A lot of runners and gym people with touchy knees tell us the same thing: a sleeve that's tight enough for training is miserable the rest of the day. I'd like us to make a smart knee sleeve that tightens itself with air when the wearer gets going and lets go at rest. It should press above, around and below the kneecap, with at least 20 N at each place when fully firm, and get there within half a minute. Plan on 20,000 a year.

One size pulls on over thighs up to 50 cm and calves up to 40 cm, and the knee still has to bend to 135 degrees. Keep it under 350 mm long and 360 g. Whatever sits on the thigh should be no more than 60 mm wide and stand no more than 40 mm off the skin. I want 35 hours on a charge, firm about half of that time, charging from the 5 V Micro-B leads we already pack or from a Qi pad. Worn, it's IP44. The electronics come off without tools so the rest can be hand-washed, but they stay put in a 10 g landing. Air runs at up to 20 kPa, and everything that holds air must stand 30. People will lean on the controls with 50 N and knock the housing with 100 N. If the power or the software fails, it must let go by itself, and the wearer must be able to make it let go at once.

We make sewn and inflatable sports supports and have a small moulding shop. Our moulding tools take three slides at most. Final assembly is a hand bench with changing staff, so nothing should fit the wrong way round.

# The design

**What a bending knee asks of the cloth**

I start with the leg, because everything stiff that I put on the sleeve takes stretch away from it. The sleeve is a 2 mm nylon and elastane knit that gives 120% both ways, 316 mm long. Slack, it measures about 353 mm round inside at the thigh and 264 mm at the calf. It has to reach 500 and 400 mm.

Lengthwise, the knee's front has a radius of about 50 mm. At 135 degrees half of the bend falls above the kneecap and half below, so each side must lengthen by 1.18 rad x 50.5 mm = 59.5 mm.

That decides how the air cushions are held. If I bond the 109 mm tall kneecap cushion all over, only 41 mm of free knit remains between it and whatever sits on the thigh, and 38 mm down to the calf webbing. Those would have to stretch 145% and 157%, which the knit can't do. So each cushion hangs on two strips of hot-melt tape, 8 x 30 mm, and the knit slides and stretches under the rest. The free lengths become 72 and 86 mm, and a full squat stretches them 83% and 69%.

Round the thigh, the stiff widths are 43 mm at the front mount and 41.5 mm at each cushion, 126 mm together. The rest stretches to (500 - 126) / (353 - 126) = 1.65 times its slack length. At the calf it is (400 - 68) / (264 - 68) = 1.69 times.

For side support I consider hinged steel bars. Two bars of 285 x 10 x 2 mm weigh 45 g each. Spiral steel boning in a woven casing of the same size weighs 16 g, bends with the knee and needs no pivot lined up with the joint. The bars would add 58 g and take a 320 g sleeve past its limit, so I use the boning, in tape pockets over the side seams. A silicone gel ring under a soft liner centres the sleeve on the kneecap.

**Five cushions on one air circuit**

Two cushions go on the thigh, one on the kneecap and two on the shin. Each is two 0.35 mm plies of TPU film on fine knit, set warm on a form, trimmed, and welded round a 3 mm border. That border is all weld; a needle through it would leak, which is another reason for the tape. The kneecap cushion also has a weld ring round its centre. At 30 kPa that ring carries the push on the area out to about halfway to the border, 0.03 N/mm² x 2,600 mm² over 72 mm, or roughly 1 N/mm, and the outer border less.

The push comes from the knit's hoop tension, which the swollen cushion takes up through its two strips of tape, and not from pressure times area. So the yoke round the thigh is a firmer knit, and a band of elastic webbing backs the shin cushions. I estimate 40 N at the kneecap, 30 N at each thigh cushion and 25 N at each shin cushion.

Five hoses straight from the control box would be the obvious plumbing. A hose swells to 10.4 mm over its barb, so five side by side need 52 mm, and the mount is 43 mm wide. Instead one hose feeds the kneecap cushion and four branches leave from it. The price is that all five cushions fill and empty together.

All nine ports are one hard TPU elbow, moulded with its weld flange, so 180,000 a year come from one tool. It needs three slides, which is our limit. Three feet under the flange keep the inner ply off the bore and aim the elbow in the welding die. The hoses are bought silicone, 8.5 x 5 mm and 35 Shore A, soft enough to stretch with the knee.

**Pump, vent and cell**

I buy the pump. Its 8 mm diaphragm with a 1.4 mm stroke moves 0.07 cm³ a turn, or 0.42 L/min at 6,000 rpm. I estimate 100 cm³ for the filled cushions; at 20 kPa that is 120 cm³ of free air, so 17 s. The diaphragm force is 0.02 N/mm² x 50 mm² = 1 N, and on a 0.7 mm crank it asks 0.7 mN·m of a motor rated at 0.8. A duckbill holds the air, and a relief valve opens at 30 kPa.

A normally closed vent would draw nothing while the cushions stay firm, but would keep them firm when the power fails. I take a normally open one. Held at reduced duty it draws 13 mA, or 6.5 mA on average at half time. Thirty-five hours from 600 mAh allow 17 mA: 6.5 for the vent, 3 for the electronics and 7.5 for the pump. A 400 mAh cell would last 23 hours.

The button on the box clears a watchdog that enables pump and vent, so it works without the controller. Hung firmware or a flat cell has the same effect.

**A box that lifts off**

The pump is 31 mm long, so standing out from the leg it would break the 40 mm limit once it had a case and a mount. It lies along the leg between the cell and the vent valve, with the board over all three. The box comes out 53 mm square and 25 mm deep. Both shells are moulded in PC-ABS V0, because a lithium cell lies inside.

A bayonet has to turn, which an air port off its axis can't follow. Four pairs of 8 x 2 mm magnets let one straight push close both joints. The sewn-on TPU dock carries an air spigot, sealed by an O-ring in the box, and a cone peg at the other end, so the box docks one way only. An 80 g box asks 8 N at 10 g, and I estimate the magnets at 30 N. The spigot has no check valve, so pulling the box off also empties the cushions.

A silicone manifold joins pump, vent, relief valve, sensor and port by plain push fits. The button's four stops land on the board above two ribs of the rear shell. The ribs lie off-centre, so with 50 N on the button's middle the nearer pair takes 19 N a stop on 1.4 mm tips, or 12 N/mm².

**Putting it together**

The dock and the liner are sewn to the open front. The sleeve is then closed and gets its stays, pockets and cuffs. The cushions, welded and leak-tested, are taped on over a leg form, the kneecap's with its feed hose, and the four branch hoses go on last. In the box, magnets, coil and cell go in first, then the pump and valves as one unit, then the board. Leads plug in from the front before the lid goes on with four screws. The plugs of pump, cell, coil and valve have two, three, four and five pins. The valve needs only two, but with a two-pin plug it could be swapped with the pump. A key on the lid passes the board's notch in one position only.

A plain disc magnet can be glued in with the wrong pole out. So the bench has a magnet-tipped setting tool for each half, which picks up a disc by its right face only. The tip then draws back through a sleeve that holds the disc in its pocket. The dock's tool straddles the dock's sides and the box's tool has a peg for the box's socket, so neither sits down on the other half.

**Against the brief**

- Tightening and letting go by itself: not shown. An inertial sensor is planned on the board, but the firmware that tells training from rest is still to be written and tried on wearers.
- Push of 20 N: estimated at 25 N or more everywhere; to be tested, along with the peel of the tape that carries it.
- Firm in 30 s: 17 s on an estimated volume and at the pump's full flow, which drops as the pressure rises; to be tested.
- Girths: met, with 69% stretch at most against 120%.
- Bend to 135 degrees: to be tested. The knit allows it, but the hoses are the weak spot. If skin and sleeve gave nothing, the feed hose would stretch 167% and pull 39 N, against an estimated 60 N on its barb. It needs a wet pull-off test and a bend-cycle test.
- Length: met, 316 mm. Mass: about 320 g by estimate, to be weighed.
- Size on the thigh: met with the cushions let down, 53 mm wide and, at the box's lower end, 35 mm off the skin in the middle and 38 mm at the corners. How far filled cushions lift the box is to be tested.
- 35 hours: to be tested. The sum just reaches it, with no margin: the pump may run only 2% of the time, so any leak costs hours.
- Charging: the Micro-B socket is met. The Qi coil shares the back wall with magnets; to be tested.
- IP44: to be tested with the box docked. Off the dock, its air port is open.
- Hand-washing: the box comes off without tools. A water-repellent mesh in the dock's spigot has to keep water out of the cushions; it and the steel boning need a wash test.
- 10 g landing: to be tested. I estimate 30 N of hold against 8 N; along the leg, 8 N x 13 mm tips the box and 30 N x 21 mm holds it.
- 30 kPa: each cushion is leak-tested; burst is to be tested, also of the hoses, the manifold's push fits and the port's O-ring.
- 50 N on the button: not shown yet. At its middle the stops bear 12 N/mm², against about 60 for PC, but the bending stress in the 1.4 mm face between them has to be worked out; a push at the rim loads one or two stops harder and is to be tested. The foam under the board must stay soft, because a firmer grade could lift the board and hold the switch down.
- 100 N knock: missed near a side edge and on the box's sides, elsewhere to be tested. One side of the shell's rim, 40 x 0.9 mm, carries it at about 3 N/mm², but near a side edge about 40 N tips the box off its magnets. Sideways at the seam, 22 mm above the dock, 30 N x 14.5 mm / 22 mm, or 20 N, is enough. The dock needs a hand-released catch on each side, good for 100 N x 22 mm over its 29 mm width, or 76 N, within the 60 mm allowed across the thigh and with no more than three slides in its tool.
- Letting go: the vent opens on power loss or hung firmware and by the button, and pulling the box off opens the spigot. That the cushions then empty at once isn't proven. The air leaves through the spigot's mesh, the vent's 1.4 mm bore and the mesh in the box's wall, and is to be timed with both meshes wet and dirty.
- Three slides: met without the catches, with three for the elbow, two for the manifold and one each for the dock and the rear shell; the tools of the dock and the rear shell are to be checked again with them.
- One way round: missed for the two shin cushions. They differ only in the aim of their elbows, so they can be swapped, and have to be checked by eye. Both shin elbows must point straight up the leg, which makes the cushions alike but bends their hoses more; how the hoses then run, and what keeps the elbows in place as the cushions fill, has to be worked out. The plugs are met, as their pin counts all differ. The magnets' poles depend on the two setting tools, which are to be tried. The final docking and function test has to catch a disc that was set without them.

The model that follows still lacks the catches and the straight shin elbows. Both hold up its release.

design.py (build123d, millimetres) builds the pieces and their assembly, and ends with product, the parts list, where each made piece names the folder of its shop programs. Its other words: bodies: what moves as one, the first standing still; joins: how the copies of a body hold; joints: a tree, each at 0 in the pose drawn; holds_by: the pair that keeps a setting, or hand, or load; stops: copies that meet at the end of a range; loops: pins that close a linkage; followers: pushed along until they touch; cables: drawn only; order: each copy with the way it comes from, and how far; show: about six seconds of the product at work; stands: false if it is held, hung or bolted down; comes_out: pulls right out; flexes: a piece that bends as the hinge; slings: cloth or cord fast to two bodies; bends: pressed aside as the other moves; in_place: wound, tied or threaded where it sits; yearly: how many are made in a year; spec: the ratings, loads, sizes and flows of such a product; turn: leaves its place by turning; drives: what moves each axis. Part 1 of 2:

FILE: design.py
"""Pneumatic smart knee sleeve: a knit sleeve with five air cushions and a magnetic control box."""
import math
from bisect import bisect
from functools import cache

from build123d import *


# ---------------------------------------------------------------- sleeve
# z runs up the leg from the hem. A place on the sleeve is (u, z): u is measured round it from the front.
# It is drawn slack. Knit, bindings, pockets and calf band are nylon and elastane, and stretch by 120% both ways.
# Cushions and dock lock 126 of the thigh's 353 mm and 68 of the calf's 264: on a thigh of 50 cm the rest stretches by 65%, on a calf of 40 cm by 69%.
LENGTH = 316
HEM_H, CUFF_Z = 16, 301
BAND_Z, BAND_TOP, BAND_T = 22, 57, 0.5
LEG = [(0, 44), (BAND_TOP, 44), (90, 47), (150, 50.5), (200, 53), (260, 57.5), (CUFF_Z, 59), (LENGTH, 59)]  # z, outer radius
KNEE_Z, KNEE_BEND = 150, 135
KNIT = 2
YOKE_Z = 218  # seam between the firmer knit that bears the box and the softer knit over the knee
FOLD, BINDING_OUT, BINDING_IN = 2, 2.4, 2.5
GRIP_H, GRIP_T = 10, 0.5  # silicone strip in the top cuff
STAY_W, STAY_T, STAY_GAP, STAY_END_R = 10, 2, 0.3, 4  # cased spiral steel boning, whose flattened coils bend either way
POCKET_W, TAPE = 26, 0.5
GEL = [(36, 1), (33.5, 3.4), (30.5, 5), (27, 5.5), (23.5, 5), (20.5, 3.4), (18, 1)]  # kneecap ring: radius, thickness
LINER_W, LINER_H = 70, 82

# ---------------------------------------------------------------- cushions
PLY, FILM = 0.35, 0.35  # cover and membrane: airtight, weldable cloth, a TPU film on a fine knit
WELD_W = 3
THIGH_TURN, SHIN_TURN = 41, 30  # degrees from the front to a cushion's middle
# Outlines as corners (u, z, radius), with u from the cushion's own middle; the thigh's is the one at +x.
THIGH_EDGE = [(-17, 223, 12), (6, 223, 14), (26, 258, 30), (24, CUFF_Z, 12), (-20, CUFF_Z, 11)]
SHIN_EDGE = [(-17.5, HEM_H, 9), (17.5, HEM_H, 9), (17.5, 82, 14), (-17.5, 82, 14)]
KNEE_EDGE = [(-24, 95, 16), (24, 95, 16), (58, 158, 24), (30, 204, 20), (-30, 204, 20), (-58, 158, 24)]
THIGH_PORT, SHIN_PORT, KNEE_CENTRE = (-2.5, 254), (0, 53), (0, KNEE_Z)
THIGH_RISE, SHIN_RISE, KNEE_RISE = 5.5, 5, 6
PORT_RING, UP_PORT, DOWN_PORT = 26, 46, 152  # the kneecap's ports: radius, degrees from the top
TABLE_R, CAP_R, CAP_WELD, CAP_H = (15, 34), 10, 1.5, 4.4  # its flat ring, round centre, and the weld between them
PILLOW = [(k / 12, 1 - (1 - k / 12) ** 2.4) for k in range(13)]  # share of the way in, share of the rise
RING_POINTS = 56
# Two short strips of hot-melt tape hold each cushion by its sides, and the knit stretches freely under the rest of it.
# They leave 72 mm of free knit above the kneecap's and 86 below: a stride stretches these by 37% and 31%, a full squat by 83% and 69%.
BOND_W, BOND_L, BOND_T = 8, 30, 0.2
THIGH_BONDS, SHIN_BONDS, KNEE_BONDS = (260, (-14, 19.5)), (24, (-13, 13)), (143, (-44, 44))  # z of their lower ends, u of their middles
THIGH_SWELL, SHIN_SWELL, KNEE_SWELL = 8, 7, 9  # at 20 kPa

# ---------------------------------------------------------------- ports and hoses
FLANGE_D, FLANGE_T, ELBOW_BORE = 16, 0.8, 4.8  # each elbow is moulded in one with its weld flange
FOOT_RING, FOOT_D, FOOT_H, FOOT_ANGLES = 6, 1.8, 0.9, (50, 180, 310)  # its feet keep the membrane off the bore, and clock it in the welding die
SEAT_D, SEAT_BLEND = FLANGE_D + 0.4, 3.5  # the cover lies flat on the flange
ELBOW_D, ELBOW_H, BARB_Z, BARB_RISE = 10, 10, 4, 15  # the barb rises by so many degrees, and the hose arches clear of the sleeve
ELBOW_GROOVE = (2.9, 3.7, 0.4)  # inner radius, outer radius, depth
NECK_D, NECK_L = 7.6, 6.5
BARB_D, RIDGE_D, RIDGES, RIDGE_LAND, BARB_L = 6.4, 7.8, (3.5, 7.5), 0.4, 12  # two square-backed ridges, which show through the hose
BARB_BORE = 3.2
# The hoses are soft (35 Shore A, 600% at break) and stretch with the knit as the knee bends. If skin and sleeve gave nothing, the feed hose would
# stretch most: by 76% in a stride (22 N) and 167% in a full squat (39 N). The ridges widen its bore by 56%, and hold an estimated 60 N.
HOSE_D, HOSE_BORE, HOSE_EASE = 8.5, 5, 2.5
THIGH_AIM, SHIN_AIM = (11, 16), (11, 13)  # degrees off the leg's line: at the kneecap, at the cushion

# ---------------------------------------------------------------- control box
# Its own frame: x across, y up the leg, z out from the dock's deck.
BOX_Z, DECK_R = 273, 64.5
BOX, BOX_R, DEPTH, SEAM = 53, 6.5, 25, 22
WALL, FLOOR, DRAFT, LID_TAPER = 2, 1.5, 1, 12
# The main seal's gland: a rebate in the rear shell's rim, shut by the lid's face and lip. O-ring 58 x 1 is stretched 3% round the lip, squeezed 25% and fills 85%.
RIM_T, REBATE_DEEP, GASKET_D = 0.9, 0.75, 1
LIP_T, LIP_Z, LID_KEY_Z = 1.1, 20.2, 16.5  # the lip locates the lid; its key passes the board's notch one way only
SLIP = 0.1  # play a side where mouldings go together
DIAL_D, DIAL_IN, BUTTON_D, DISH = 35, 30.6, 30.2, 0.6
DIAL_FLANGE, BUTTON_FLANGE, FACE_FLANGE_T, KEY_W = (33, 42), 32, 1.1, 3
KEY_NOTCHES = (1.4, 1.8)  # lengths of the light ring's inner and outer notch; the inner one leaves a web between ring and flange
FACE_SEAL, FACE_SEAL_T, FACE_PRELOAD = (26, 40), 0.5, 0.2  # it seals the button and springs it out
LAMP_X, LAMP_D = 10.5, 1.6
SWITCH_GAP, SWITCH_TRAVEL, SWITCH_W, SWITCH_H = 0.3, 0.25, 5.2, 1.5  # the gap leaves room for glue lines, and for the foam's lift of the board
TIP_D, TIP_T, TIP_GIVE = 3, 1, 0.2  # the button's rubber tip gives so much before the stops land, and puts about 5 N on the switch
STOP_D, STOP_Y = 1.5, (8, 4.5)  # the button's stops land on the board over the left rib and the right one
BOARD_Z, BOARD_T, BOARD_W, BOARD_R = 18.5, 1, 48.4, 4.2
LEAD_NOTCH_Y, LEAD_NOTCH_R, LEAD_NOTCHES = 19.5, 1, [(1, -14, 16.5), (-1, -17.5, -11.5)]  # edge, from x, to x
SCREW_XY, SCREW_D, SCREW_L, SCREW_SEAT_Z, SCREW_WELL, SCREW_HOLE, PILOT, BOSS_R = 21.4, 1.7, 7, 16.7, 3.7, 2, 1.35, 2.9  # each head shuts its hole
MAGNET_X, MAGNET_Y, MAGNET_D, MAGNET_T, PAD_Z = 9, 15.5, 8, 2, 3  # four pairs hold with 30 N; the box asks 8 N at 10 g
MAGNET_SUNK = 0.1  # so that no magnet stands proud
PEG_Y, PEG_D, PEG_H, PEG_PLAY = MAGNET_Y, (7.2, 1.6), 2.5, 0.15  # a cone that catches the box from 2.9 mm off, and lets it dock one way only
AIR_Y, AIR_Z = -15, 10.5  # the manifold's gallery
SPIGOT_D, SPIGOT_H, SPIGOT_BORE, SPIGOT_LEAD = 4.2, 5.2, 1.8, (1, 0.3)
FUNNEL_D, FUNNEL_H = 8, 2.2  # it catches the spigot from 2.2 mm off; a box put on 5 degrees askew is 1.3 off
SCREEN_D, SCREEN_SUNK, MESH_T = 2.7, 0.8, 0.3  # a mesh in the spigot's tip lets air through both ways and keeps wash water out
GLAND_D, GLAND_Z, GLAND_TOP, GLAND_BOSS = 5.8, (2.7, 4), 6.8, 7.6  # for O-ring 4 x 1, squeezed 20%
GALLERY_D, GALLERY_X, MANIFOLD_W = 3, (-3.6, 21), 7
MANIFOLD_GRIP, RELIEF_STEM = 0.5, 4.1  # the silicone is this much tight on each nozzle and in the gland
SOCKET_LEAD, NOZZLE_LEAD = 0.6, 0.3  # lead-ins in the manifold and on what goes into it
DUCKBILL_D, DUCKBILL_FLANGE, DUCKBILL_SEAT = 2.7, 0.8, 2  # the pump's nozzle holds its flange on a shoulder
PUMP_X, PUMP_Y, PUMP_W, PUMP_H, CRANKCASE_L, MOTOR_L, MOTOR_D, PUMP_NOZZLE = 3.4, -8.3, 10, 14, 15, 16, 12, (3.1, 3.2)
SHAFT_Z, THROW, LINK_Y, LINK_L, DIAPHRAGM_D = -1, 0.7, 9, 4, 8  # 0.07 cm3 a turn: 0.42 L/min at 6,000 rpm
VALVE_X, VALVE_Y, VALVE_W, VALVE_H, VALVE_L, VALVE_NOZZLE, VALVE_LIFT = 17, -6.8, 12, 14, 20, (3, 5.3), 0.5
SENSOR_X, SENSOR_W, SENSOR_H, SENSOR_NOZZLE = 10, 7, 3, (3, 3.2)
CELL_X, CELL = -14, (20, 32, 10)  # 102030 with its protection; the bay takes 20.4 wide
COIL_D, COIL_T = 19, 1
PAD, PAD_R, PAD_T, BLOCK_T, PAD_GAP, RIB_T, RIB_Y = (8, 20), 1, 1.5, 3, 1, 1.1, -9  # the foam is soft sponge (ASTM D1056 2A1), squeezed by a fifth to a third
FIN_PLAY, FIN_Z, FIN_LEAD, VALVE_FIN_X = 0.5, 12, 0.6, 16  # the fins behind pump and valve; the valve's stands between its leads and the corner post
INTAKE_Y, INTAKE_Z, INTAKE_D, FILTER_D, FILTER_SUNK = -16.5, 9.5, 2.5, 5, 0.65  # the pale mesh in the left wall, behind the charging socket
# Sealed USB Micro-B receptacle Technik TWP-4002D-H3, 6.9 x 1.85 inside: width, length and height of its nose and its body.
USB_Y, USB_NOSE, USB_BODY = -11, (8.5, 2, 3.2), (10, 4.5, 3.8)
USB_OVERHANG, USB_DATUM = 3, 6.175  # from its mouth to the board's edge, and to the origin of its pads
USB_SUNK, USB_RING, USB_SQUEEZE = 0.7, 0.8, 0.15  # a plug's shell reaches 1.9 past its moulding; the ring seals in the window
PLUG_Y, PLUG_PITCH, PLUG_L, PLUG_H, LEAD_D = 16.5, 1.2, 4.3, 1.4, 0.6  # JST ACH with 28 AWG leads
# Each has a pin count of its own, so that no two can be swapped.
PLUGS = {"cell": (-9.5, 1, 3), "pump": (PUMP_X, 1, 2), "valve": (13, 1, 5), "coil": (-14, -1, 4)}  # x, edge, pins
COIL_LEAD_X = -16.5  # the coil's leads lie on the floor, clear of the magnet's pad and 1.5 under the cell
DOCK_W, DOCK_L, DOCK_R, DOCK_WALL, DOCK_DRAFT = 29, 42, 4, 2, 1.5
DOCK_FLANGE, DOCK_FLANGE_T, STITCH = 7, 1.2, (3.5, 1, 0.4)  # sewing flange; its stitch groove's distance from the edge, width and depth
FEED_Y, FEED_Z, FEED_D, FEED_NOTCH = -27.5, -2.6, 5, 11  # the feed barb's shoulder and axis, its pipe, and the flange's notch under it
NOTCH_DRAFT = 4  # the mould's halves shut on each other along the notch's sides

ON_FLOOR = (Align.CENTER, Align.CENTER, Align.MIN)
HANGING = (Align.CENTER, Align.CENTER, Align.MAX)
BOX_PLANE = Plane((0, -DECK_R, BOX_Z), (1, 0, 0), (0, -1, 0))
CORNERS = [(1, 1), (-1, 1), (-1, -1), (1, -1)]
SCREWS = [(a * SCREW_XY, b * SCREW_XY) for a, b in CORNERS]
MAGNETS = [(a * MAGNET_X, b * MAGNET_Y) for a, b in CORNERS]
BOARD_TOP, CEILING, LIP_IN = BOARD_Z + BOARD_T, DEPTH - FLOOR, WALL + SLIP
USB_X, USB_Z = USB_SUNK - BOX / 2, BOARD_Z - USB_BODY[2] / 2
RIB_X = [PUMP_X + s * (PUMP_W / 2 + PAD_GAP + RIB_T / 2) for s in (-1, 1)]
STOPS = [(x, s * y) for x, y in zip(RIB_X, STOP_Y) for s in (1, -1)]
FINS = [(PUMP_X, PUMP_Y + CRANKCASE_L + MOTOR_L + FIN_PLAY), (VALVE_FIN_X, VALVE_Y + VALVE_L + FIN_PLAY)]
BUTTON_TRAVEL = SWITCH_GAP + SWITCH_TRAVEL + TIP_GIVE
TIP_TOP = BOARD_TOP + SWITCH_H + SWITCH_GAP + TIP_T


# ================================================================ the leg's surface
def radius(z):
    """The sleeve's outer radius: a smooth curve through LEG that never overshoots."""
    z = min(max(z, 0), LENGTH - 1e-9)
    rates = [(b[1] - a[1]) / (b[0] - a[0]) for a, b in zip(LEG, LEG[1:])]
    slopes = [0, *(2 * p * q / (p + q) if p * q > 0 else 0 for p, q in zip(rates, rates[1:])), 0]
    k = bisect([row[0] for row in LEG], z) - 1
    (z0, r0), (z1, r1) = LEG[k], LEG[k + 1]
    t, h = (z - z0) / (z1 - z0), z1 - z0
    return (1 + 2 * t) * (1 - t) ** 2 * r0 + t * (1 - t) ** 2 * h * slopes[k] + t * t * (3 - 2 * t) * r1 + t * t * (t - 1) * h * slopes[k + 1]


def spot(u, z, h=0):
    """The point h above the sleeve at (u, z)."""
    turn, r = u / radius(z), radius(z) + h
    return Vector(r * math.sin(turn), -r * math.cos(turn), z)


def facing(u, z, h=0, aim=0):
    """A plane on the sleeve: z points out, x up the leg, turned by aim toward +u."""
    across = (spot(u + 0.1, z, h) - spot(u - 0.1, z, h)).normalized()
    out = Vector(across.Y, -across.X, radius(z - 0.5) - radius(z + 0.5)).normalized()
    return Plane(spot(u, z, h), out.cross(across) * math.cos(math.radians(aim)) + across * math.sin(math.radians(aim)), out)


def eased(share):
    """From 0 to 1, level at both ends."""
    return share ** 2 * (3 - 2 * share)


def stations(z0, z1, step=6):
    count = max(round((z1 - z0) / step), 2)
    return [z0 + (z1 - z0) * k / count for k in range(count + 1)]


def side_strip(h0, h1, z0, z1):
    """The section, in (r, z), of what lies from h0 to h1 above the sleeve."""
    with BuildSketch() as strip:
        with BuildLine():
            inner, outer = (Spline(*[(radius(z) + h, z) for z in stations(z0, z1)]) for h in (h0, h1))
            Line(inner @ 0, outer @ 0)
            Line(inner @ 1, outer @ 1)
        make_face()
    return strip.sketch


def front_layer(h0, h1, z0, z1):
    """That section, turned round the front half of the leg."""
    section = Plane.XZ.rotated((0, 0, 180)) * side_strip(h0, h1, z0, z1)
    with BuildPart() as body:
        revolve(section, Axis.Z, 180)
    return body.part


@cache
def rim_points(corners):
    with BuildSketch() as flat:
        Polygon(*[c[:2] for c in corners], align=None)
        for u, z, r in corners:
            fillet(flat.vertices().sort_by_distance((u, z, 0))[0], r)
    points = [flat.face().outer_wire() @ (k / RING_POINTS) for k in range(RING_POINTS)]
    return points if sum(a.cross(b).Z for a, b in zip(points, points[1:] + points[:1])) > 0 else points[::-1]


def outline(corners, inset=0):
    """Even points (u, z) round an outline with rounded corners, inset from its edge."""
    points = rim_points(tuple(corners))
    ways = [(points[(k + 1) % RING_POINTS] - points[k - 1]).normalized() for k in range(RING_POINTS)]
    return [p + Vector(-w.Y, w.X) * inset for p, w in zip(points, ways)]


def disc(edge, centre, r):
    """A circle of points about centre, each in line with one of edge."""
    return [Vector(centre) + (p - Vector(centre)).normalized() * r for p in edge]


def contour(points, h):
    """Points (u, z) laid h above the sleeve."""
    return [spot(p.X, p.Y, h) for p in points]


def flat_contour(points, centre, h, drop=0):
    """The same, on the plane that touches the sleeve h above centre."""
    plane = facing(*centre, h)
    return [plane.from_local_coords((p.Y - centre[1], centre[0] - p.X, -drop)) for p in points]


def sheet(edge, middle, h):
    """Contours of a face that lies on the sleeve, from edge to middle."""
    return [contour([a + (b - a) * k / 8 for a, b in zip(edge, middle)], h) for k in range(9)]


def pillow(edge, middle, h0, h1):
    """Contours of a face that swells from h0 at edge to h1 at middle, equally steep all round its foot."""
    gaps = [b - a for a, b in zip(edge, middle)]
    least = min(g.length for g in gaps)
    return [contour([a + g.normalized() * share * (least + share * (g.length - least)) for a, g in zip(edge, gaps)], h0 + (h1 - h0) * rise) for share, rise in PILLOW]


def skinned(bands, caps=()):
    """The solid whose faces are lofted through each band of contours; caps are flat contours to close."""
    loop = lambda points: Wire([Edge.make_spline(points, periodic=True, parameters=list(range(len(points) + 1)))])
    faces = [face for band in bands for face in Shell.make_loft([loop(c) for c in band]).faces()]
    return Solid(Shell(faces + [Face(loop(c)) for c in caps])).fix()


def ply(outer, inner):
    """A thin piece between two faces, each a list of bands from its edge to its flat middle."""
    return skinned([[outer[0][0], inner[0][0]], *outer, *inner], [outer[-1][-1], inner[-1][-1]])


# ================================================================ sleeve
def make_panel():
    """Half of the sleeve over knee and calf, heat-set to the leg; front and back are alike."""
    return front_layer(-KNIT, 0, FOLD, YOKE_Z)


def make_yoke():
    """Half of the sleeve round the thigh."""
    return front_layer(-KNIT, 0, YOKE_Z, LENGTH - FOLD)


def binding(r, high):
    """Padded elastic binding, folded over the knit's edge at z = 0, with the crease of its stitching."""
    with BuildPart() as ring:
        with BuildSketch(Plane.XZ) as section:
            Polygon((r - KNIT - BINDING_IN, 0), (r + BINDING_OUT, 0), (r + BINDING_OUT, high / 2), (r + 1.2, high - 4.6), (r + 0.8, high - 4), (r + 1.2, high - 3.4), (r + 1, high), (r, high),
                    (r, FOLD), (r - KNIT, FOLD), (r - KNIT, high), (r - KNIT - BINDING_IN, high), align=None)
            fillet(section.vertices().sort_by(Axis.Y)[:2], 3)
            fillet(section.vertices().sort_by_distance((r + BINDING_OUT, high / 2, 0))[0], 12)
        revolve(axis=Axis.Z)
    return ring.part


def make_hem():
    return binding(radius(0), HEM_H)


def make_cuff():
    return binding(radius(LENGTH), LENGTH - CUFF_Z)


def hoop(r, thick, high):
    with BuildPart() as strip:
        with BuildSketch():
            Circle(r + thick)
            Circle(r, mode=Mode.SUBTRACT)
        extrude(amount=high)
    return strip.part


GRIP_R = radius(LENGTH) - KNIT - BINDING_IN - GRIP_T


def make_calf_band():
    """Smooth elastic webbing round the calf, for the shin cushions to pull against."""
    return hoop(radius(BAND_Z), BAND_T, BAND_TOP - BAND_Z)


def make_grip_band():
    return hoop(GRIP_R, GRIP_T, GRIP_H)


def make_stay():
    section = Plane.XZ * side_strip(-KNIT - STAY_GAP - STAY_T, -KNIT - STAY_GAP, HEM_H - 1, CUFF_Z + 1)
    with BuildPart() as stay:
        extrude(section, STAY_W, both=True)
        with BuildSketch(Plane.YZ):
            with Locations((0, (HEM_H + CUFF_Z) / 2)):
                RectangleRounded(STAY_W, CUFF_Z - HEM_H, STAY_END_R)
        extrude(amount=2 * radius(LENGTH), mode=Mode.INTERSECT)
    return stay.part


def pocket_line(z, lift, wide):
    """The line (x, y, z) across a pocket at z: on the knit, over the stay, and on the knit again."""
    knit = lambda y: math.sqrt((radius(z) - KNIT) ** 2 - y * y)
    over, side = radius(z) - KNIT - STAY_GAP - STAY_T, STAY_W / 2
    half = [(knit(wide / 2), wide / 2), (knit(side + 4), side + 4), (over, side + 0.5)]
    return [Vector(x - lift, y, z) for x, y in half + [(x, -y) for x, y in half[::-1]]]


def make_pocket():
    """Stretch tape sewn over the stay and the side seam."""
    with BuildPart() as pocket:
        for z in stations(HEM_H, CUFF_Z, 12):
            with BuildSketch(Plane.XY.offset(z)):
                Polygon(*[(p.X, p.Y) for p in pocket_line(z, 0, POCKET_W) + pocket_line(z, TAPE, POCKET_W)[::-1]], align=None)
        loft()
    return pocket.part


def knee_ring(r, h):
    """A circle of radius r about the kneecap, h above the sleeve."""
    turns = [2 * math.pi * k / RING_POINTS for k in range(RING_POINTS)]
    return [spot(r * math.cos(t), KNEE_Z + r * math.sin(t), h) for t in turns]


def gel_faces():
    """The gel ring's face on the knit, and its face on the knee."""
    return [[knee_ring(r, -KNIT) for r, _ in GEL]], [[knee_ring(r, -KNIT - t) for r, t in GEL]]


def make_gel_ring():
    (back,), (belly,) = gel_faces()
    with BuildPart() as ring:
        add(skinned([back, belly, [back[0], belly[0]], [back[-1], belly[-1]]]))
    return ring.part


def liner_face(lift):
    """The liner, lift in from its back: on the knit, over the gel ring, and on the knit again."""
    ring = lambda r, t=0: knee_ring(r, -KNIT - t - lift)
    outer, inner = GEL[0][0] + 2, GEL[-1][0] - 2
    middle = [Vector(p.X, -radius(KNEE_Z) + KNIT + lift + 0.1, p.Z) for p in ring(1)]
    return [[ring(outer + 5 * k) for k in range(6, -1, -1)], [ring(outer), ring(*GEL[0])], [ring(*row) for row in GEL], [ring(*GEL[-1]), ring(inner)], [ring(inner), ring(12), ring(6), middle]]


def make_liner():
    cloth = ply(liner_face(0), liner_face(TAPE))
    with BuildPart() as liner:
        add(cloth)
        with Locations((0, -radius(KNEE_Z), KNEE_Z)):
            Box(LINER_W, 2 * radius(KNEE_Z), LINER_H, mode=Mode.INTERSECT)
    return liner.part


# ================================================================ cushions
def cover_face(corners, port, base, rise, depth):
    """A one-port cover, depth under its outside: the weld border, then the pillow, which flattens into the port's seat."""
    edge, h0, h1 = outline(corners, WELD_W + depth / 2), base + FILM + PLY - depth, base + rise
    seat = disc(edge, port, SEAT_D / 2)
    round_top = pillow(edge, seat, h0, h1 - depth)
    lifts = [flat - p for flat, p in zip(flat_contour(seat, port, h1, depth), round_top[-1])]
    top = [[p + lift * eased(share) for p, lift in zip(row, lifts)] for row, (share, _) in zip(round_top, PILLOW)]
    return [[contour(outline(corners), h0), top[0]], top]


def membrane_face(corners, centre, h):
    middle = disc(outline(corners), centre, 1.5)
    return [[*sheet(outline(corners), middle, h)[:-1], flat_contour(middle, centre, h)]]


THIGH, SHIN = (THIGH_EDGE, THIGH_PORT, BOND_T, THIGH_RISE), (SHIN_EDGE, SHIN_PORT, BAND_T + BOND_T, SHIN_RISE)


def cover_faces(cushion):
    return cover_face(*cushion, 0), cover_face(*cushion, PLY)


def membrane_faces(cushion):
    corners, port, base, _ = cushion
    return membrane_face(corners, port, base + FILM), membrane_face(corners, port, base)


def port_seat(cushion, aim=0):
    _, port, base, rise = cushion
    return facing(*port, base + rise, aim)


def cover(cushion):
    with BuildPart() as piece:
        add(ply(*cover_faces(cushion)))
        with Locations(port_seat(cushion)):
            Cylinder(ELBOW_D / 2, 3 * PLY, mode=Mode.SUBTRACT)
    return piece.part


def membrane(cushion):
    with BuildPart() as piece:
        add(ply(*membrane_faces(cushion)))
    return piece.part


def mirrored(part):
    with BuildPart() as other:
        add(mirror(part, Plane.YZ, mode=Mode.PRIVATE))
    return other.part


def make_right_thigh_cover():
    return cover(THIGH)


def make_right_thigh_membrane():
    return membrane(THIGH)


def make_left_thigh_cover():
    return mirrored(cover(THIGH))


def make_left_thigh_membrane():
    return mirrored(membrane(THIGH))


def make_shin_cover():
    return cover(SHIN)


def make_shin_membrane():
    return membrane(SHIN)


def knee_seat(angle, aim=0):
    """The seat of the kneecap's port at that angle from the top."""
    return facing(PORT_RING * math.sin(math.radians(angle)), KNEE_Z + PORT_RING * math.cos(math.radians(angle)), KNEE_RISE, aim)


KNEE_SEATS = [knee_seat(0), *(knee_seat(s * UP_PORT, s * THIGH_AIM[0]) for s in (1, -1)), *(knee_seat(s * DOWN_PORT, s * (180 - SHIN_AIM[0])) for s in (1, -1))]


def seated(point):
    """A point of the kneecap cover, moved so that the cover lies flat on each port's flange."""
    table = spot(math.atan2(point.X, -point.Y) * radius(point.Z), point.Z, KNEE_RISE)
    for seat in KNEE_SEATS:
        x, y, z = seat.to_local_coords(table)
        share = min(max(1 - (math.hypot(x, y) - SEAT_D / 2) / SEAT_BLEND, 0), 1)
        point = point - seat.z_dir * z * eased(share)
    return point


def knee_cover_face(depth):
    """The kneecap cover, depth under its outside: border, shoulder, flat ring, weld ring and round centre."""
    edge, border = outline(KNEE_EDGE, WELD_W + depth / 2), BOND_T + FILM + PLY - depth
    ring = lambda r, h: contour(disc(edge, KNEE_CENTRE, r), h - depth)
    shoulder = pillow(edge, disc(edge, KNEE_CENTRE, TABLE_R[1]), border, KNEE_RISE - depth)
    table = [shoulder[-1], *(ring(r, KNEE_RISE) for r in stations(*TABLE_R, 2)[-2::-1])]
    lip = [table[-1], ring(CAP_R + 3, KNEE_RISE - 0.5), ring(CAP_R + CAP_WELD + depth / 4, CAP_H)]
    cap = [ring(CAP_R - depth / 4, CAP_H), ring(8, CAP_H + 0.9), ring(5, CAP_H + 1.5), flat_contour(disc(edge, KNEE_CENTRE, 1.5), KNEE_CENTRE, CAP_H + 1.7, depth)]
    bands = [[contour(outline(KNEE_EDGE), border), shoulder[0]], shoulder, table, lip, [lip[-1], cap[0]], cap]
    return [[[seated(p) for p in row] for row in band] for band in bands]


def knee_cover_faces():
    return knee_cover_face(0), knee_cover_face(PLY)


def make_knee_cover():
    """It is the manifold too: the feed comes in at the top, and four branches leave."""
    with BuildPart() as piece:
        add(ply(*knee_cover_faces()))
        with Locations(*KNEE_SEATS):
            Cylinder(ELBOW_D / 2, 3 * PLY, mode=Mode.SUBTRACT)
    return piece.part


def knee_membrane_face(h):
    """The kneecap membrane, h over its underside: it lies on its two bonds, and rises to the weld ring."""
    edge, high, h = outline(KNEE_EDGE), CAP_H - PLY - FILM - BOND_T, h + BOND_T
    ring = lambda r, up: contour(disc(edge, KNEE_CENTRE, r), h + up)
    skirt = sheet(edge, disc(edge, KNEE_CENTRE, 19), h)
    ramp = [skirt[-1], ring(17, 0.15 * high), ring(15.5, 0.5 * high), ring(14, 0.85 * high), ring(12, high)]
    return [skirt, ramp, [ramp[-1], ring(8, high), ring(4.5, high), flat_contour(disc(edge, KNEE_CENTRE, 1.5), KNEE_CENTRE, h + high)]]


def knee_membrane_faces():
    return knee_membrane_face(FILM), knee_membrane_face(0)


def make_knee_membrane():
    with BuildPart() as piece:
        add(ply(*knee_membrane_faces()))
    return piece.part


def make_bond(bonds, base=0):
    """A strip of hot-melt tape, as it lies up the front of the leg."""
    low = bonds[0]
    angle = math.degrees(BOND_W / radius(low + BOND_L / 2))
    section = Plane.XZ.rotated((0, 0, -90 - angle / 2)) * side_strip(base, base + BOND_T, low, low + BOND_L)
    with BuildPart() as tape:
        revolve(section, Axis.Z, angle)
    return tape.part


def bond_turns(bonds, turn=0):
    """Degrees from the front to each bond of the cushion whose middle is at turn."""
    return [turn + math.degrees(u / radius(bonds[0] + BOND_L / 2)) for u in bonds[1]]


# ================================================================ ports and hoses
def barb_line(start):
    """Half section (x, r) of a hose barb, from its shoulder at start to its tip."""
    teeth = [(start + at + on, d / 2) for at in RIDGES for on, d in ((0, BARB_D), (0, RIDGE_D), (RIDGE_LAND, RIDGE_D))]
    return [(start, BARB_D / 2), *teeth, (start + BARB_L, HOSE_BORE / 2)]


BARB_PLANE = Plane(Pos(0, 0, BARB_Z) * Rot(0, -BARB_RISE, 0))  # x runs along the elbow's barb


def elbow_bores():
    """The barb's bore, and the bore square to it that opens under the flange."""
    roof = ELBOW_H - BARB_Z - 3
    return (Solid.make_cone(BARB_BORE / 2 - 0.2, BARB_BORE / 2, NECK_L + BARB_L, Plane(BARB_PLANE.origin, BARB_PLANE.y_dir, BARB_PLANE.x_dir)),
            Solid.make_cone(ELBOW_BORE / 2 + 0.2, ELBOW_BORE / 2, ELBOW_H, BARB_PLANE.offset(roof - ELBOW_H)))


def make_elbow():
    """Weld port: the flange lies under the cover, whose outside is z = 0."""
    inner, outer, deep = ELBOW_GROOVE
    r, rim, sole = ELBOW_D / 2, FLANGE_D / 2, -PLY - FLANGE_T
    with BuildPart() as elbow:
        with BuildSketch(Plane.XZ):
            Polygon((0, sole), (rim, sole), (rim, -PLY - 0.08), (r, -PLY), (r, ELBOW_H - 0.6), (r - 0.6, ELBOW_H), (outer, ELBOW_H), (outer - 0.15, ELBOW_H - deep),
                    (inner + 0.15, ELBOW_H - deep), (inner, ELBOW_H), (0, ELBOW_H), align=None)
        revolve(axis=Axis.Z)
        with BuildSketch(BARB_PLANE):
            Polygon((0, 0), (0, NECK_D / 2), (NECK_L, NECK_D / 2), *barb_line(NECK_L), (NECK_L + BARB_L, 0), align=None)
        revolve(axis=Axis(BARB_PLANE.origin, BARB_PLANE.x_dir))
        with Locations(*[Rot(0, 0, angle) * Pos(FOOT_RING, 0, sole) for angle in FOOT_ANGLES]):
            Cone(FOOT_D / 2 - 0.35, FOOT_D / 2, FOOT_H, align=HANGING)
        add(list(elbow_bores()), mode=Mode.SUBTRACT)
    return elbow.part


def swelling(bore):
    """The hose's outer radius where its bore is stretched to this diameter."""
    return math.sqrt(HOSE_D ** 2 - HOSE_BORE ** 2 + bore ** 2) / 2


def hose(start, end):
    """Silicone hose between two barbs, each given as a plane on its shoulder with z along it; it swells over their ridges."""
    run = BARB_L + HOSE_EASE
    a, b = start.offset(run), end.offset(run)
    reach = (b.origin - a.origin).length / 3
    skin = [(run, HOSE_D / 2), (RIDGES[1], swelling(RIDGE_D)), (sum(RIDGES) / 2, swelling((BARB_D + RIDGE_D) / 2)), (RIDGES[0], swelling(RIDGE_D)), (0, swelling(BARB_D))]
    with BuildPart() as tube:
        with BuildLine():
            path = Bezier(a.origin, a.offset(reach).origin, b.offset(reach).origin, b.origin)
        with BuildSketch(a):
            Circle(HOSE_D / 2)
            Circle(HOSE_BORE / 2, mode=Mode.SUBTRACT)
        sweep(path=path)
        for plane in (start, end):
            with BuildSketch(Plane(plane.origin, plane.z_dir, plane.y_dir)):
                with BuildLine():
                    Polyline(skin[-1], *barb_line(0), (run, HOSE_BORE / 2), skin[0])
                    Spline(*skin, tangents=[(-1, 0)] * len(skin))
                make_face()
            revolve(axis=Axis(plane.origin, plane.z_dir))
    return tube.part


def shoulder(seat):
    """Where a hose starts on the elbow that stands on seat."""
    barb = Plane(seat.location * BARB_PLANE.location)
    return Plane(barb.origin + barb.x_dir * NECK_L, barb.y_dir, barb.x_dir)


# Right is +x. Elbows 1 to 5 stand on the kneecap, 6 and 7 on the thigh, 8 and 9 on the shin.
THIGH_SEATS = [Plane(Rot(0, 0, s * THIGH_TURN) * facing(s * THIGH_PORT[0], THIGH_PORT[1], BOND_T + THIGH_RISE, 180 + s * THIGH_AIM[1]).location) for s in (1, -1)]
SHIN_SEATS = [Plane(Rot(0, 0, s * SHIN_TURN) * port_seat(SHIN, -s * SHIN_AIM[1]).location) for s in (1, -1)]
SEATS = KNEE_SEATS + THIGH_SEATS + SHIN_SEATS
FEED_BARB = Plane((0, FEED_Y, FEED_Z), (1, 0, 0), (0, -1, 0))


def make_feed_hose():
    return hose(shoulder(SEATS[0]), Plane(BOX_PLANE.location * FEED_BARB.location))


def make_branch_hose(k):
    return hose(shoulder(SEATS[k]), shoulder(SEATS[k + 4]))


# ================================================================ dock
def on_sleeve(h0, h1):
    """A layer of the sleeve under the box, in the box's frame."""
    return BOX_PLANE.to_local_coords(front_layer(h0, h1, BOX_Z - 60, BOX_Z + 60))


def dock_plan(inset):
    with BuildSketch() as plan:
        RectangleRounded(DOCK_W - 2 * inset, DOCK_L - 2 * inset, DOCK_R - inset)
    return plan.sketch


def feed_bore():
    return Solid.make_cone(BARB_BORE / 2 - 0.4, BARB_BORE / 2, AIR_Y + 1 - FEED_Y + BARB_L, Plane((0, AIR_Y + 1, FEED_Z), (1, 0, 0), (0, -1, 0)))


def feed_notch():
    """The room under the feed pipe and its barb, up to their axis."""
    with BuildPart() as notch:
        with BuildSketch(Plane.XY.offset(FEED_Z)):
            with Locations((0, -DOCK_L / 2)):
                Rectangle(FEED_NOTCH, DOCK_L, align=(Align.CENTER, Align.MAX))
        extrude(amount=-20, taper=-NOTCH_DRAFT)
    return notch.part


def make_dock():
    """Saddle that is sewn to the knit all round: it carries the magnets, the air spigot and the feed hose's barb."""
    edge, wide, deep = STITCH
    flange, skim, leg = on_sleeve(0, DOCK_FLANGE_T), on_sleeve(DOCK_FLANGE_T - deep, 2 * DOCK_FLANGE_T), on_sleeve(-30, 0)
    outside, room, rim, notch = dock_plan(0), Pos(0, 0, -PAD_Z) * dock_plan(DOCK_WALL), dock_plan(-DOCK_FLANGE), feed_notch()
    seam = dock_plan(edge - DOCK_FLANGE - wide / 2) - dock_plan(edge - DOCK_FLANGE + wide / 2)
    with BuildPart() as groove:
        extrude(seam, -20)
        add(skim, mode=Mode.INTERSECT)
    with BuildPart() as dock:
        extrude(rim, -20)
        add(flange, mode=Mode.INTERSECT)
        add(groove.part, mode=Mode.SUBTRACT)
        extrude(outside, -14, taper=-DOCK_DRAFT)
        extrude(room, -14, taper=-DOCK_DRAFT, mode=Mode.SUBTRACT)
        add([leg, notch], mode=Mode.SUBTRACT)
        with BuildSketch(Plane.YZ * Pos(0, FEED_Z)):
            pipe = FEED_D / 2
            Polygon((AIR_Y + 3, 0), (AIR_Y + 3, pipe - 0.7), (AIR_Y + 2.3, pipe), (FEED_Y + 0.8, pipe), *[(FEED_Y - x, r) for x, r in barb_line(0)], (FEED_Y - BARB_L, 0), align=None)
        revolve(axis=Axis((0, 0, FEED_Z), (0, 1, 0)))
        with Locations((0, AIR_Y)):
            Cylinder(SPIGOT_D / 2, SPIGOT_H - SPIGOT_LEAD[0], align=ON_FLOOR)
        with Locations((0, AIR_Y, SPIGOT_H)):
            Cone(SPIGOT_D / 2, SPIGOT_D / 2 - SPIGOT_LEAD[1], SPIGOT_LEAD[0], align=HANGING)
            Cylinder(SCREEN_D / 2 + SLIP / 2, SCREEN_SUNK, align=HANGING, mode=Mode.SUBTRACT)
            Cone(SPIGOT_BORE / 2 - 0.1, SPIGOT_BORE / 2, SPIGOT_H - FEED_Z, align=HANGING, mode=Mode.SUBTRACT)
        with Locations((0, PEG_Y)):
            Cone(PEG_D[0] / 2, PEG_D[1] / 2, PEG_H, align=ON_FLOOR)
            Cone(PEG_D[0] / 3, PEG_D[1] / 2, PAD_Z, align=HANGING, mode=Mode.SUBTRACT)
        with Locations(*MAGNETS):
            Cylinder(MAGNET_D / 2 + SLIP, MAGNET_T + MAGNET_SUNK, align=HANGING, mode=Mode.SUBTRACT)
        add(feed_bore(), mode=Mode.SUBTRACT)
    return dock.part


# ================================================================ box: shells and face
def plan(inset, z):
    """The box's outline, inset from the seam, at height z."""
    with BuildSketch(Plane.XY.offset(z)) as face:
        RectangleRounded(BOX - 2 * inset, BOX - 2 * inset, BOX_R - inset)
    return face.sketch


def corner_posts(z):
    """Screw posts that fill the four corners."""
    with BuildSketch(Plane.XY.offset(z)) as posts:
        with Locations(*[(a * (SCREW_XY - BOSS_R + 6), b * (SCREW_XY - BOSS_R + 6)) for a, b in CORNERS]):
            RectangleRounded(12, 12, BOSS_R)
    return posts.sketch


def rear_room():
    """The inside of the rear shell."""
    mouth, posts = plan(WALL, SEAM), corner_posts(BOARD_Z)
    with BuildPart() as room:
        extrude(mouth, FLOOR - SEAM, taper=DRAFT)
        fillet(room.edges().group_by(Axis.Z)[0], 0.6)
        extrude(posts, -BOARD_Z, taper=-0.6, mode=Mode.SUBTRACT)
    return room.part


FILTER_PLANE = Plane((FILTER_SUNK - BOX / 2, INTAKE_Y, INTAKE_Z), (0, 1, 0), (-1, 0, 0))


def side_windows():
    """Through the left wall: the charging socket's window, and the air intake with the recess for its mesh."""
    seal = USB_RING - USB_SQUEEZE
    with BuildPart() as windows:
        with BuildSketch(Plane.YZ.offset(-BOX / 2 + WALL + 0.6)):
            with Locations((USB_Y, USB_Z)):
                RectangleRounded(USB_NOSE[0] + 2 * seal - 0.1, USB_NOSE[2] + 2 * seal - 0.1, 1 + seal)
        extrude(amount=-4, taper=-2)
        with Locations(FILTER_PLANE):
            Cylinder(FILTER_D / 2 + SLIP, 2, align=ON_FLOOR)
            Cylinder(INTAKE_D / 2, WALL, align=HANGING)
    return windows.part


def make_rear_shell():
    outside, rebate, room, windows = plan(0, SEAM), plan(RIM_T, SEAM), rear_room(), side_windows()
    socket = [d / 2 + PEG_PLAY for d in PEG_D]
    with BuildPart() as shell:
        extrude(outside, -SEAM, taper=DRAFT)
        fillet(shell.edges().group_by(Axis.Z)[0], 1.5)
        add(room, mode=Mode.SUBTRACT)
        extrude(rebate, -REBATE_DEEP, taper=DRAFT, mode=Mode.SUBTRACT)
        # Pads over the magnets and the peg, and the air gland.
        with Locations(Plane.XY.offset(FLOOR)):
            with Locations(*MAGNETS):
                Cone(MAGNET_D / 2 + 1.2, MAGNET_D / 2 + 1, PAD_Z - FLOOR, align=ON_FLOOR)
            with Locations((0, PEG_Y)):
                Cone(socket[0] + 0.4, socket[1] + 0.4, PEG_H + PEG_PLAY + 0.9 - FLOOR, align=ON_FLOOR)
            with Locations((0, AIR_Y)):
                Cone(GLAND_BOSS / 2 + 0.1, GLAND_BOSS / 2, GLAND_TOP - FLOOR, align=ON_FLOOR)
        # Two ribs cradle the pump, and bear the board under the button's stops.
        with BuildSketch(Plane.XY.offset(FLOOR)):
            with Locations(*[(x, RIB_Y) for x in RIB_X]):
                Rectangle(RIB_T + 0.1, BOX / 2 - WALL / 2 - RIB_Y, align=(Align.CENTER, Align.MIN))
        extrude(amount=BOARD_Z - FLOOR, taper=0.6)
        # A third backs the manifold while the sensor's nozzle is pressed in.
        with BuildSketch(Plane.XY.offset(FLOOR)):
            with Locations((GLAND_BOSS / 2 - 0.3, AIR_Y)):
                Rectangle(VALVE_X - GLAND_BOSS / 2, RIB_T + 0.3, align=(Align.MIN, Align.CENTER))
        extrude(amount=AIR_Z - MANIFOLD_W / 2 - FLOOR, taper=0.6)
        # Two fins from the top wall keep the pump and the valve in the manifold's sockets when the box is dropped.
        with BuildSketch(Plane.XY.offset(FLOOR)):
            for x, y in FINS:
                with Locations((x, y)):
                    Rectangle(RIB_T + 0.1, BOX / 2 - WALL / 2 - y, align=(Align.CENTER, Align.MIN))
        extrude(amount=FIN_Z - FLOOR, taper=0.6)
        chamfer([shell.edges().sort_by_distance((x, y, FIN_Z))[0] for x, y in FINS], FIN_LEAD)
        # From the back: magnet pockets, the peg's socket, screw wells, and the air port with its funnel.
        with Locations(*MAGNETS):
            Cylinder(MAGNET_D / 2 + SLIP, MAGNET_T + MAGNET_SUNK, align=ON_FLOOR, mode=Mode.SUBTRACT)
        with Locations((0, PEG_Y)):
            Cone(*socket, PEG_H + PEG_PLAY, align=ON_FLOOR, mode=Mode.SUBTRACT)
        with Locations(*SCREWS):
            Cone(SCREW_WELL / 2 + 0.16, SCREW_WELL / 2, SCREW_SEAT_Z, align=ON_FLOOR, mode=Mode.SUBTRACT)
            Cylinder(SCREW_HOLE / 2, BOARD_Z, align=ON_FLOOR, mode=Mode.SUBTRACT)
        with BuildSketch(Plane.XZ.offset(-AIR_Y)):
            hole, gland = SPIGOT_D / 2 + SLIP, GLAND_D / 2
            Polygon((0, 0), (FUNNEL_D / 2, 0), (hole, FUNNEL_H), (hole, GLAND_Z[0]), (gland, GLAND_Z[0]), (gland, GLAND_Z[1]), (gland + 0.05, GLAND_TOP - 0.3), (gland + 0.3, GLAND_TOP),
                    (0, GLAND_TOP), align=None)
        revolve(axis=Axis((0, AIR_Y, 0), (0, 0, 1)), mode=Mode.SUBTRACT)
        add(windows, mode=Mode.SUBTRACT)
    return shell.part


def make_front_shell():
    outside, lip, room = plan(0, SEAM), plan(LIP_IN, SEAM), plan(LIP_IN + LIP_T, LIP_Z)
    key_y = DIAL_FLANGE[1] / 2
    with BuildPart() as pocket:
        extrude(room, CEILING - LIP_Z, taper=DRAFT)
        fillet(pocket.edges().group_by(Axis.Z)[-1], 0.5)
    with BuildPart() as shell:
        extrude(outside, DEPTH - SEAM, taper=LID_TAPER)
        fillet(shell.edges().group_by(Axis.Z)[-1], 1.2)
        extrude(lip, LIP_Z - SEAM, taper=DRAFT)
        chamfer(shell.edges().group_by(Axis.Z)[0], 0.4)
        add(pocket.part, mode=Mode.SUBTRACT)
        # Four bosses clamp the board; a web ties each to its corner.
        with BuildSketch(Plane.XY.offset(LIP_Z + 0.5)), PolarLocations(math.hypot(SCREW_XY, SCREW_XY) + 1, 4, start_angle=45):
            Rectangle(2, 3)
        extrude(amount=CEILING - LIP_Z)
        with Locations(*[(x, y, BOARD_TOP) for x, y in SCREWS]):
            Cone(SCREW_D + 0.05, SCREW_D + 0.15, CEILING + 0.5 - BOARD_TOP, align=ON_FLOOR)
        with Locations((0, 0, CEILING)):
            Cylinder(DIAL_D / 2 + SLIP, FLOOR, align=ON_FLOOR, mode=Mode.SUBTRACT)
            with Locations((0, key_y)):  # the key that clocks the light ring
                Box(KEY_W, 1.5, FACE_FLANGE_T, align=HANGING)
        # The lid's own key: turned any other way, the lid stands on the board, 3 mm proud.
        with BuildSketch(Plane.XY.offset(CEILING)):
            with Locations((0, key_y + 0.5)):
                Rectangle(RIB_T + 0.2, BOARD_W / 2 - key_y - 0.5, align=(Align.CENTER, Align.MIN))
        extrude(amount=LID_KEY_Z - CEILING, taper=DRAFT)
        with Locations(*[(x, y, BOARD_TOP) for x, y in SCREWS]):
            Cylinder(PILOT / 2, SCREW_SEAT_Z + SCREW_L + 0.5 - BOARD_TOP, align=ON_FLOOR, mode=Mode.SUBTRACT)
    return shell.part


def make_gasket():
    """O-ring, as it lies stretched round the lid's lip."""
    path = plan(LIP_IN - GASKET_D / 2, 0).wire()
    with BuildPart() as gasket:
        with BuildSketch(Plane(path @ 0, z_dir=path % 0)):
            Circle(GASKET_D / 2)
        sweep(path=path)
    return gasket.part


def make_light_ring():
    """The pale ring round the button. z = 0 is the front shell's ceiling."""
    inner, outer = DIAL_IN / 2, DIAL_D / 2
    with BuildPart() as ring:
        with BuildSketch(Plane.XZ) as section:
            Polygon((inner, 0), (DIAL_FLANGE[0] / 2, 0), (DIAL_FLANGE[0] / 2 + 1, -FACE_FLANGE_T), (DIAL_FLANGE[1] / 2, -FACE_FLANGE_T), (DIAL_FLANGE[1] / 2, 0), (outer, 0),
                    (outer, FLOOR + 0.3), (inner, FLOOR + 0.3), align=None)
            fillet(section.vertices().group_by(Axis.Y)[-1], 0.6)
        revolve(axis=Axis.Z)
        for d, long in zip(DIAL_FLANGE, KEY_NOTCHES):  # notches for the button's tab and the shell's key; the seal's land runs between
            with Locations((0, d / 2)):
                Box(KEY_W + 0.3, long, FACE_FLANGE_T, align=HANGING, mode=Mode.SUBTRACT)
    return ring.part


def make_face_seal():
    """Self-adhesive washer of soft rubber across the gap between the light ring and the button."""
    return hoop(FACE_SEAL[0] / 2, (FACE_SEAL[1] - FACE_SEAL[0]) / 2, FACE_SEAL_T)


def make_button():
    """The dished round face, with a stem for its rubber tip and four stops. z = 0 is the front shell's ceiling."""
    r, top, foot = BUTTON_D / 2, FLOOR - 0.1, TIP_TOP - CEILING
    stop = BOARD_TOP + BUTTON_TRAVEL - CEILING
    land, flange = -FACE_FLANGE_T - FACE_PRELOAD, FACE_FLANGE_T - 0.05
    with BuildPart() as button:
        with BuildSketch(Plane.XZ):
            with BuildLine():
                Polyline((0, top - DISH), (0, foot), (TIP_D / 2, foot), (TIP_D / 2 + 0.1, -DISH), (FACE_SEAL[0] / 2 + 0.2, 0), (FACE_SEAL[0] / 2 + 0.4, land), (r - 0.3, land), (r, -flange),
                         (BUTTON_FLANGE / 2, -flange), (BUTTON_FLANGE / 2, 0), (r, 0), (r, top - 0.3), (r - 0.3, top), (r - 2.5, top))
                TangentArc((0, top - DISH), (r - 2.5, top), tangent=(1, 0))
            make_face()
        revolve(axis=Axis.Z)
        with Locations((0, BUTTON_FLANGE / 2)):
            Box(KEY_W, 2, flange, align=HANGING)
        with Locations(*[(x, y, stop) for x, y in STOPS]):
            Cone(STOP_D / 2 - 0.05, STOP_D / 2, -stop, align=ON_FLOOR)
        with GridLocations(2 * LAMP_X, 0, 2, 1):
            Cylinder(LAMP_D / 2 + SLIP / 2, 2 * FLOOR, mode=Mode.SUBTRACT)
    return button.part


def make_button_tip():
    with BuildPart() as tip:
        Cone(TIP_D / 2 - 0.25, TIP_D / 2, TIP_T, align=HANGING)
    return tip.part


def make_light_pipe():
    with BuildPart() as pipe:
        Cylinder(LAMP_D / 2, 3, align=HANGING)
        fillet(pipe.edges().sort_by(Axis.Z)[-1], 0.3)
    return pipe.part


# ================================================================ box: air
def across(y, x=0, z=0):
    """A plane square to y, whose z points down the leg."""
    return Plane((x, y, z), (1, 0, 0), (0, -1, 0))


def socket_bore(mouth, d, deep, rest=None):
    """A bore that grips a nozzle of diameter d, along z of the plane mouth, with its lead-in; rest is (diameter, depth) behind a shoulder."""
    r = (d - MANIFOLD_GRIP) / 2
    end = [(rest[0] / 2, deep), (rest[0] / 2, rest[1]), (0, rest[1])] if rest else [(0, deep)]
    with BuildPart() as bore:
        with BuildSketch(Plane(mouth.origin, mouth.x_dir, -mouth.y_dir)):
            Polygon((0, 0), (r + SOCKET_LEAD, 0), (r, 1.5 * SOCKET_LEAD), (r, deep), *end, align=None)
        revolve(axis=Axis(mouth.origin, mouth.z_dir))
    return bore.part


def manifold_sockets():
    """The bores for the pump's nozzle, with the duckbill's seat, and for the valve's."""
    return [socket_bore(across(PUMP_Y, PUMP_X, AIR_Z), PUMP_NOZZLE[0], PUMP_NOZZLE[1] + DUCKBILL_FLANGE, (DUCKBILL_SEAT, PUMP_Y - AIR_Y)),
            socket_bore(across(VALVE_Y, VALVE_X, AIR_Z), VALVE_NOZZLE[0], VALVE_Y - AIR_Y)]


def manifold_gallery():
    end, r = Plane((GALLERY_X[1], AIR_Y, AIR_Z), (0, 1, 0), (-1, 0, 0)), (RELIEF_STEM - MANIFOLD_GRIP) / 2
    return Solid.make_cone(r, GALLERY_D / 2 + 0.1, GALLERY_X[1] + 1.8, end) + Solid.make_cone(r + SOCKET_LEAD, r - SOCKET_LEAD, 2 * SOCKET_LEAD, end)

def make_manifold():
    """One gallery joins pump, vent, sensor, relief valve and outlet; its foot keeps the O-ring in the gland."""
    sockets, gallery, tower = manifold_sockets(), manifold_gallery(), BOARD_Z - SENSOR_H - AIR_Z
    sensor = socket_bore(Plane((SENSOR_X, AIR_Y, AIR_Z + tower), (1, 0, 0), (0, 0, -1)), SENSOR_NOZZLE[0], tower)
    with BuildPart() as manifold:
        with Locations((sum(GALLERY_X) / 2, AIR_Y, AIR_Z)):
            Box(GALLERY_X[1] - GALLERY_X[0], MANIFOLD_W, MANIFOLD_W)
        fillet(manifold.edges().filter_by(Axis.X), 2)
        for x, y in ((PUMP_X, PUMP_Y), (VALVE_X, VALVE_Y)):
            with Locations(across(y, x, AIR_Z)):
                Cylinder(3, y - AIR_Y, align=ON_FLOOR)
        with Locations((SENSOR_X, AIR_Y, AIR_Z)):
            Cone(3.2, 3, tower, align=ON_FLOOR)
        with BuildSketch(Plane.XZ.offset(-AIR_Y)):
            tip, foot = GLAND_D / 2, (GLAND_D + MANIFOLD_GRIP) / 2
            Polygon((0, GLAND_Z[1]), (tip, GLAND_Z[1]), (foot, SPIGOT_H), (foot + 0.05, GLAND_TOP), (foot + 0.25, GLAND_TOP), (foot + 0.25, AIR_Z), (0, AIR_Z), align=None)
        revolve(axis=Axis((0, AIR_Y, 0), (0, 0, 1)))
        with Locations((0, AIR_Y, GLAND_Z[1])):
            Cylinder(SPIGOT_D / 2 + 0.15, SPIGOT_H - GLAND_Z[1] + 0.3, align=ON_FLOOR, mode=Mode.SUBTRACT)
            Cone(GALLERY_D / 2, GALLERY_D / 2 - 0.1, AIR_Z - GLAND_Z[1], align=ON_FLOOR, mode=Mode.SUBTRACT)
        add([*sockets, sensor, gallery], mode=Mode.SUBTRACT)
    return manifold.part


# The pump's frame: y runs from the nozzle's root to the motor. Its flap valves are not drawn
def make_pump_housing():
    nozzle_d, nozzle_l = PUMP_NOZZLE
    roof = PUMP_H / 2 - 1
    with BuildPart() as housing:
        Box(PUMP_W, CRANKCASE_L, PUMP_H, align=(Align.CENTER, Align.MIN, Align.CENTER))
        fillet(housing.edges().filter_by(Axis.Y), 1)
        with Locations(across(0)):
            Cylinder(nozzle_d / 2, nozzle_l, align=ON_FLOOR)
        chamfer(housing.faces().sort_by(Axis.Y)[0].edges(), NOZZLE_LEAD)
        with Locations((0, CRANKCASE_L, SHAFT_Z - 1)):  # crank chamber
            Box(7, 10.5, 7, align=(Align.CENTER, Align.MAX, Align.CENTER), mode=Mode.SUBTRACT)
        with Locations((0, LINK_Y, roof)):  # pumping chamber
            Cylinder(DIAPHRAGM_D / 2 + 0.04, 5, align=HANGING, mode=Mode.SUBTRACT)
        for y, z, long in ((2.5, 0, 2.5 + nozzle_l), (CRANKCASE_L, roof - 0.6, CRANKCASE_L - 1.5)):  # outlet and inlet
            with Locations(across(y, 0, z)):
                Cylinder(0.7, long, align=ON_FLOOR, mode=Mode.SUBTRACT)
        with Locations((0, 2, -0.5)):
            Cylinder(0.8, roof + 0.5, align=ON_FLOOR, mode=Mode.SUBTRACT)
    return housing.part


def make_pump_motor():
    """The flat-sided can, with its magnets, two sleeve bearings and its cooling holes."""
    with BuildPart() as can:
        with BuildSketch(across(CRANKCASE_L, 0, SHAFT_Z)):
            Circle(MOTOR_D / 2)
            Rectangle(PUMP_W, MOTOR_D, mode=Mode.INTERSECT)
        extrude(amount=-MOTOR_L)
        with Locations(across(CRANKCASE_L + MOTOR_L / 2, 0, SHAFT_Z)):
            Cylinder(4.2, MOTOR_L - 4, mode=Mode.SUBTRACT)
            Cylinder(0.53, MOTOR_L, mode=Mode.SUBTRACT)
            with GridLocations(5.6, 0, 2, 1):
                Cylinder(0.7, MOTOR_L, mode=Mode.SUBTRACT)
    return can.part


def make_pump_rotor():
    """Armature, commutator and shaft, with the eccentric and its crank pin."""
    back = CRANKCASE_L + MOTOR_L
    with BuildPart() as rotor:
        for d, y0, y1, off in ((1, LINK_Y + 2, back - 0.2, 0), (8, CRANKCASE_L + 3, back - 5, 0), (3, CRANKCASE_L + 2.1, back - 2.1, 0), (4, LINK_Y + 1.1, CRANKCASE_L - 0.5, 0),
                               (1.2, LINK_Y - 1.5, LINK_Y + 2, THROW)):
            with Locations(across(y1, 0, SHAFT_Z - off)):
                Cylinder(d / 2, y1 - y0, align=ON_FLOOR)
    return rotor.part


CRANK_PIN, WRIST_PIN = (0, LINK_Y, SHAFT_Z - THROW), (0, LINK_Y, SHAFT_Z - THROW + LINK_L)


def make_pump_link():
    with BuildPart() as link:
        with BuildSketch(across(LINK_Y)):
            with Locations((0, CRANK_PIN[2] + LINK_L / 2)):
                SlotCenterToCenter(LINK_L, 2.2, rotation=90)
                with GridLocations(0, LINK_L, 1, 2):
                    Circle(0.63, mode=Mode.SUBTRACT)
        extrude(amount=1, both=True)
    return link.part


def make_pump_diaphragm():
    """Its centre disc, with the fork and pin for the link."""
    under = WRIST_PIN[2] + 1.3
    with BuildPart() as diaphragm:
        with Locations((0, LINK_Y, under)):
            Cylinder(DIAPHRAGM_D / 2, 0.8, align=ON_FLOOR)
            with GridLocations(0, 3, 1, 2):
                Box(2.2, 0.8, 2.2, align=HANGING)
        with Locations(across(LINK_Y, 0, WRIST_PIN[2])):
            Cylinder(0.6, 3)
    return diaphragm.part


def make_valve_body():
    """Nozzle, seat chamber with its vent, coil and yoke. A spring inside holds it open without current."""
    nozzle_d, nozzle_l = VALVE_NOZZLE
    with BuildPart() as body:
        Box(VALVE_W, VALVE_L, VALVE_H, align=(Align.CENTER, Align.MIN, Align.CENTER))
        with Locations((0, 5)):
            Box(VALVE_W, VALVE_L - 6, VALVE_H - 2, align=(Align.CENTER, Align.MIN, Align.CENTER), mode=Mode.SUBTRACT)
        with Locations(across(VALVE_L)):
            Cylinder(VALVE_W / 2 - 0.4, VALVE_L, align=ON_FLOOR)
            Cylinder(nozzle_d / 2, VALVE_L + nozzle_l, align=ON_FLOOR)
        chamfer(body.faces().sort_by(Axis.Y)[0].edges(), NOZZLE_LEAD)
        for d, y0, y1 in ((1.4, -nozzle_l, 2), (6, 1.5, 3.5), (4.08, 1.5, 13 + VALVE_LIFT)):
            with Locations(across(y1)):
                Cylinder(d / 2, y1 - y0, align=ON_FLOOR, mode=Mode.SUBTRACT)
        with Locations((0, 2.5)):
            Cylinder(0.75, VALVE_H, align=ON_FLOOR, mode=Mode.SUBTRACT)
    return body.part


def make_valve_plunger():
    with BuildPart() as plunger:
        with Locations(across(13 + VALVE_LIFT)):
            Cylinder(2, 11.5, align=ON_FLOOR)
    return plunger.part


def make_check_valve():
    """Duckbill, shut as it rests; z points downstream."""
    r = DUCKBILL_D / 2
    with BuildPart() as duckbill:
        with BuildSketch(Plane.XZ):
            Polygon((0.65, 0), (r, 0), (r, DUCKBILL_FLANGE), (DUCKBILL_SEAT / 2 - 0.05, DUCKBILL_FLANGE), (0.3, 2.8), (0, 2.8), (0, 2.3), align=None)
        revolve(axis=Axis.Z)
    return duckbill.part


def make_relief_valve():
    """Sprung cartridge, shut as it rests; its stem points to -z."""
    with BuildPart() as cartridge:
        Cylinder(RELIEF_STEM / 2, 2.5, align=HANGING)
        chamfer(cartridge.edges().sort_by(Axis.Z)[0], NOZZLE_LEAD)
        Cylinder(2.75, 2.6, align=ON_FLOOR)
        for z in (-2.5, 1.2):
            with Locations((0, 0, z)):
                Cylinder(0.8, 1.4, align=ON_FLOOR, mode=Mode.SUBTRACT)
    return cartridge.part


def foam(thick):
    with BuildPart() as pad:
        with BuildSketch():
            RectangleRounded(*PAD, PAD_R)
        extrude(amount=thick)
    return pad.part


def make_foam_pad():
    return foam(PAD_T)


def make_foam_block():
    return foam(BLOCK_T)


def make_mesh(d):
    with BuildPart() as mesh:
        Cylinder(d / 2, MESH_T, align=ON_FLOOR)
    return mesh.part


# ================================================================ box: electrics
def board_plan():
    with BuildSketch() as laminate:
        RectangleRounded(BOARD_W, BOARD_W, BOARD_R)
        for edge, x0, x1 in LEAD_NOTCHES:
            with Locations(((x0 + x1) / 2, edge * (LEAD_NOTCH_Y + 5))):
                RectangleRounded(x1 - x0, 10, LEAD_NOTCH_R, mode=Mode.SUBTRACT)
        with Locations((USB_X + USB_OVERHANG - 5, USB_Y)):  # the socket's edge line
            RectangleRounded(10, USB_BODY[0] + 2 * LEAD_NOTCH_R, LEAD_NOTCH_R, mode=Mode.SUBTRACT)
    return laminate.sketch
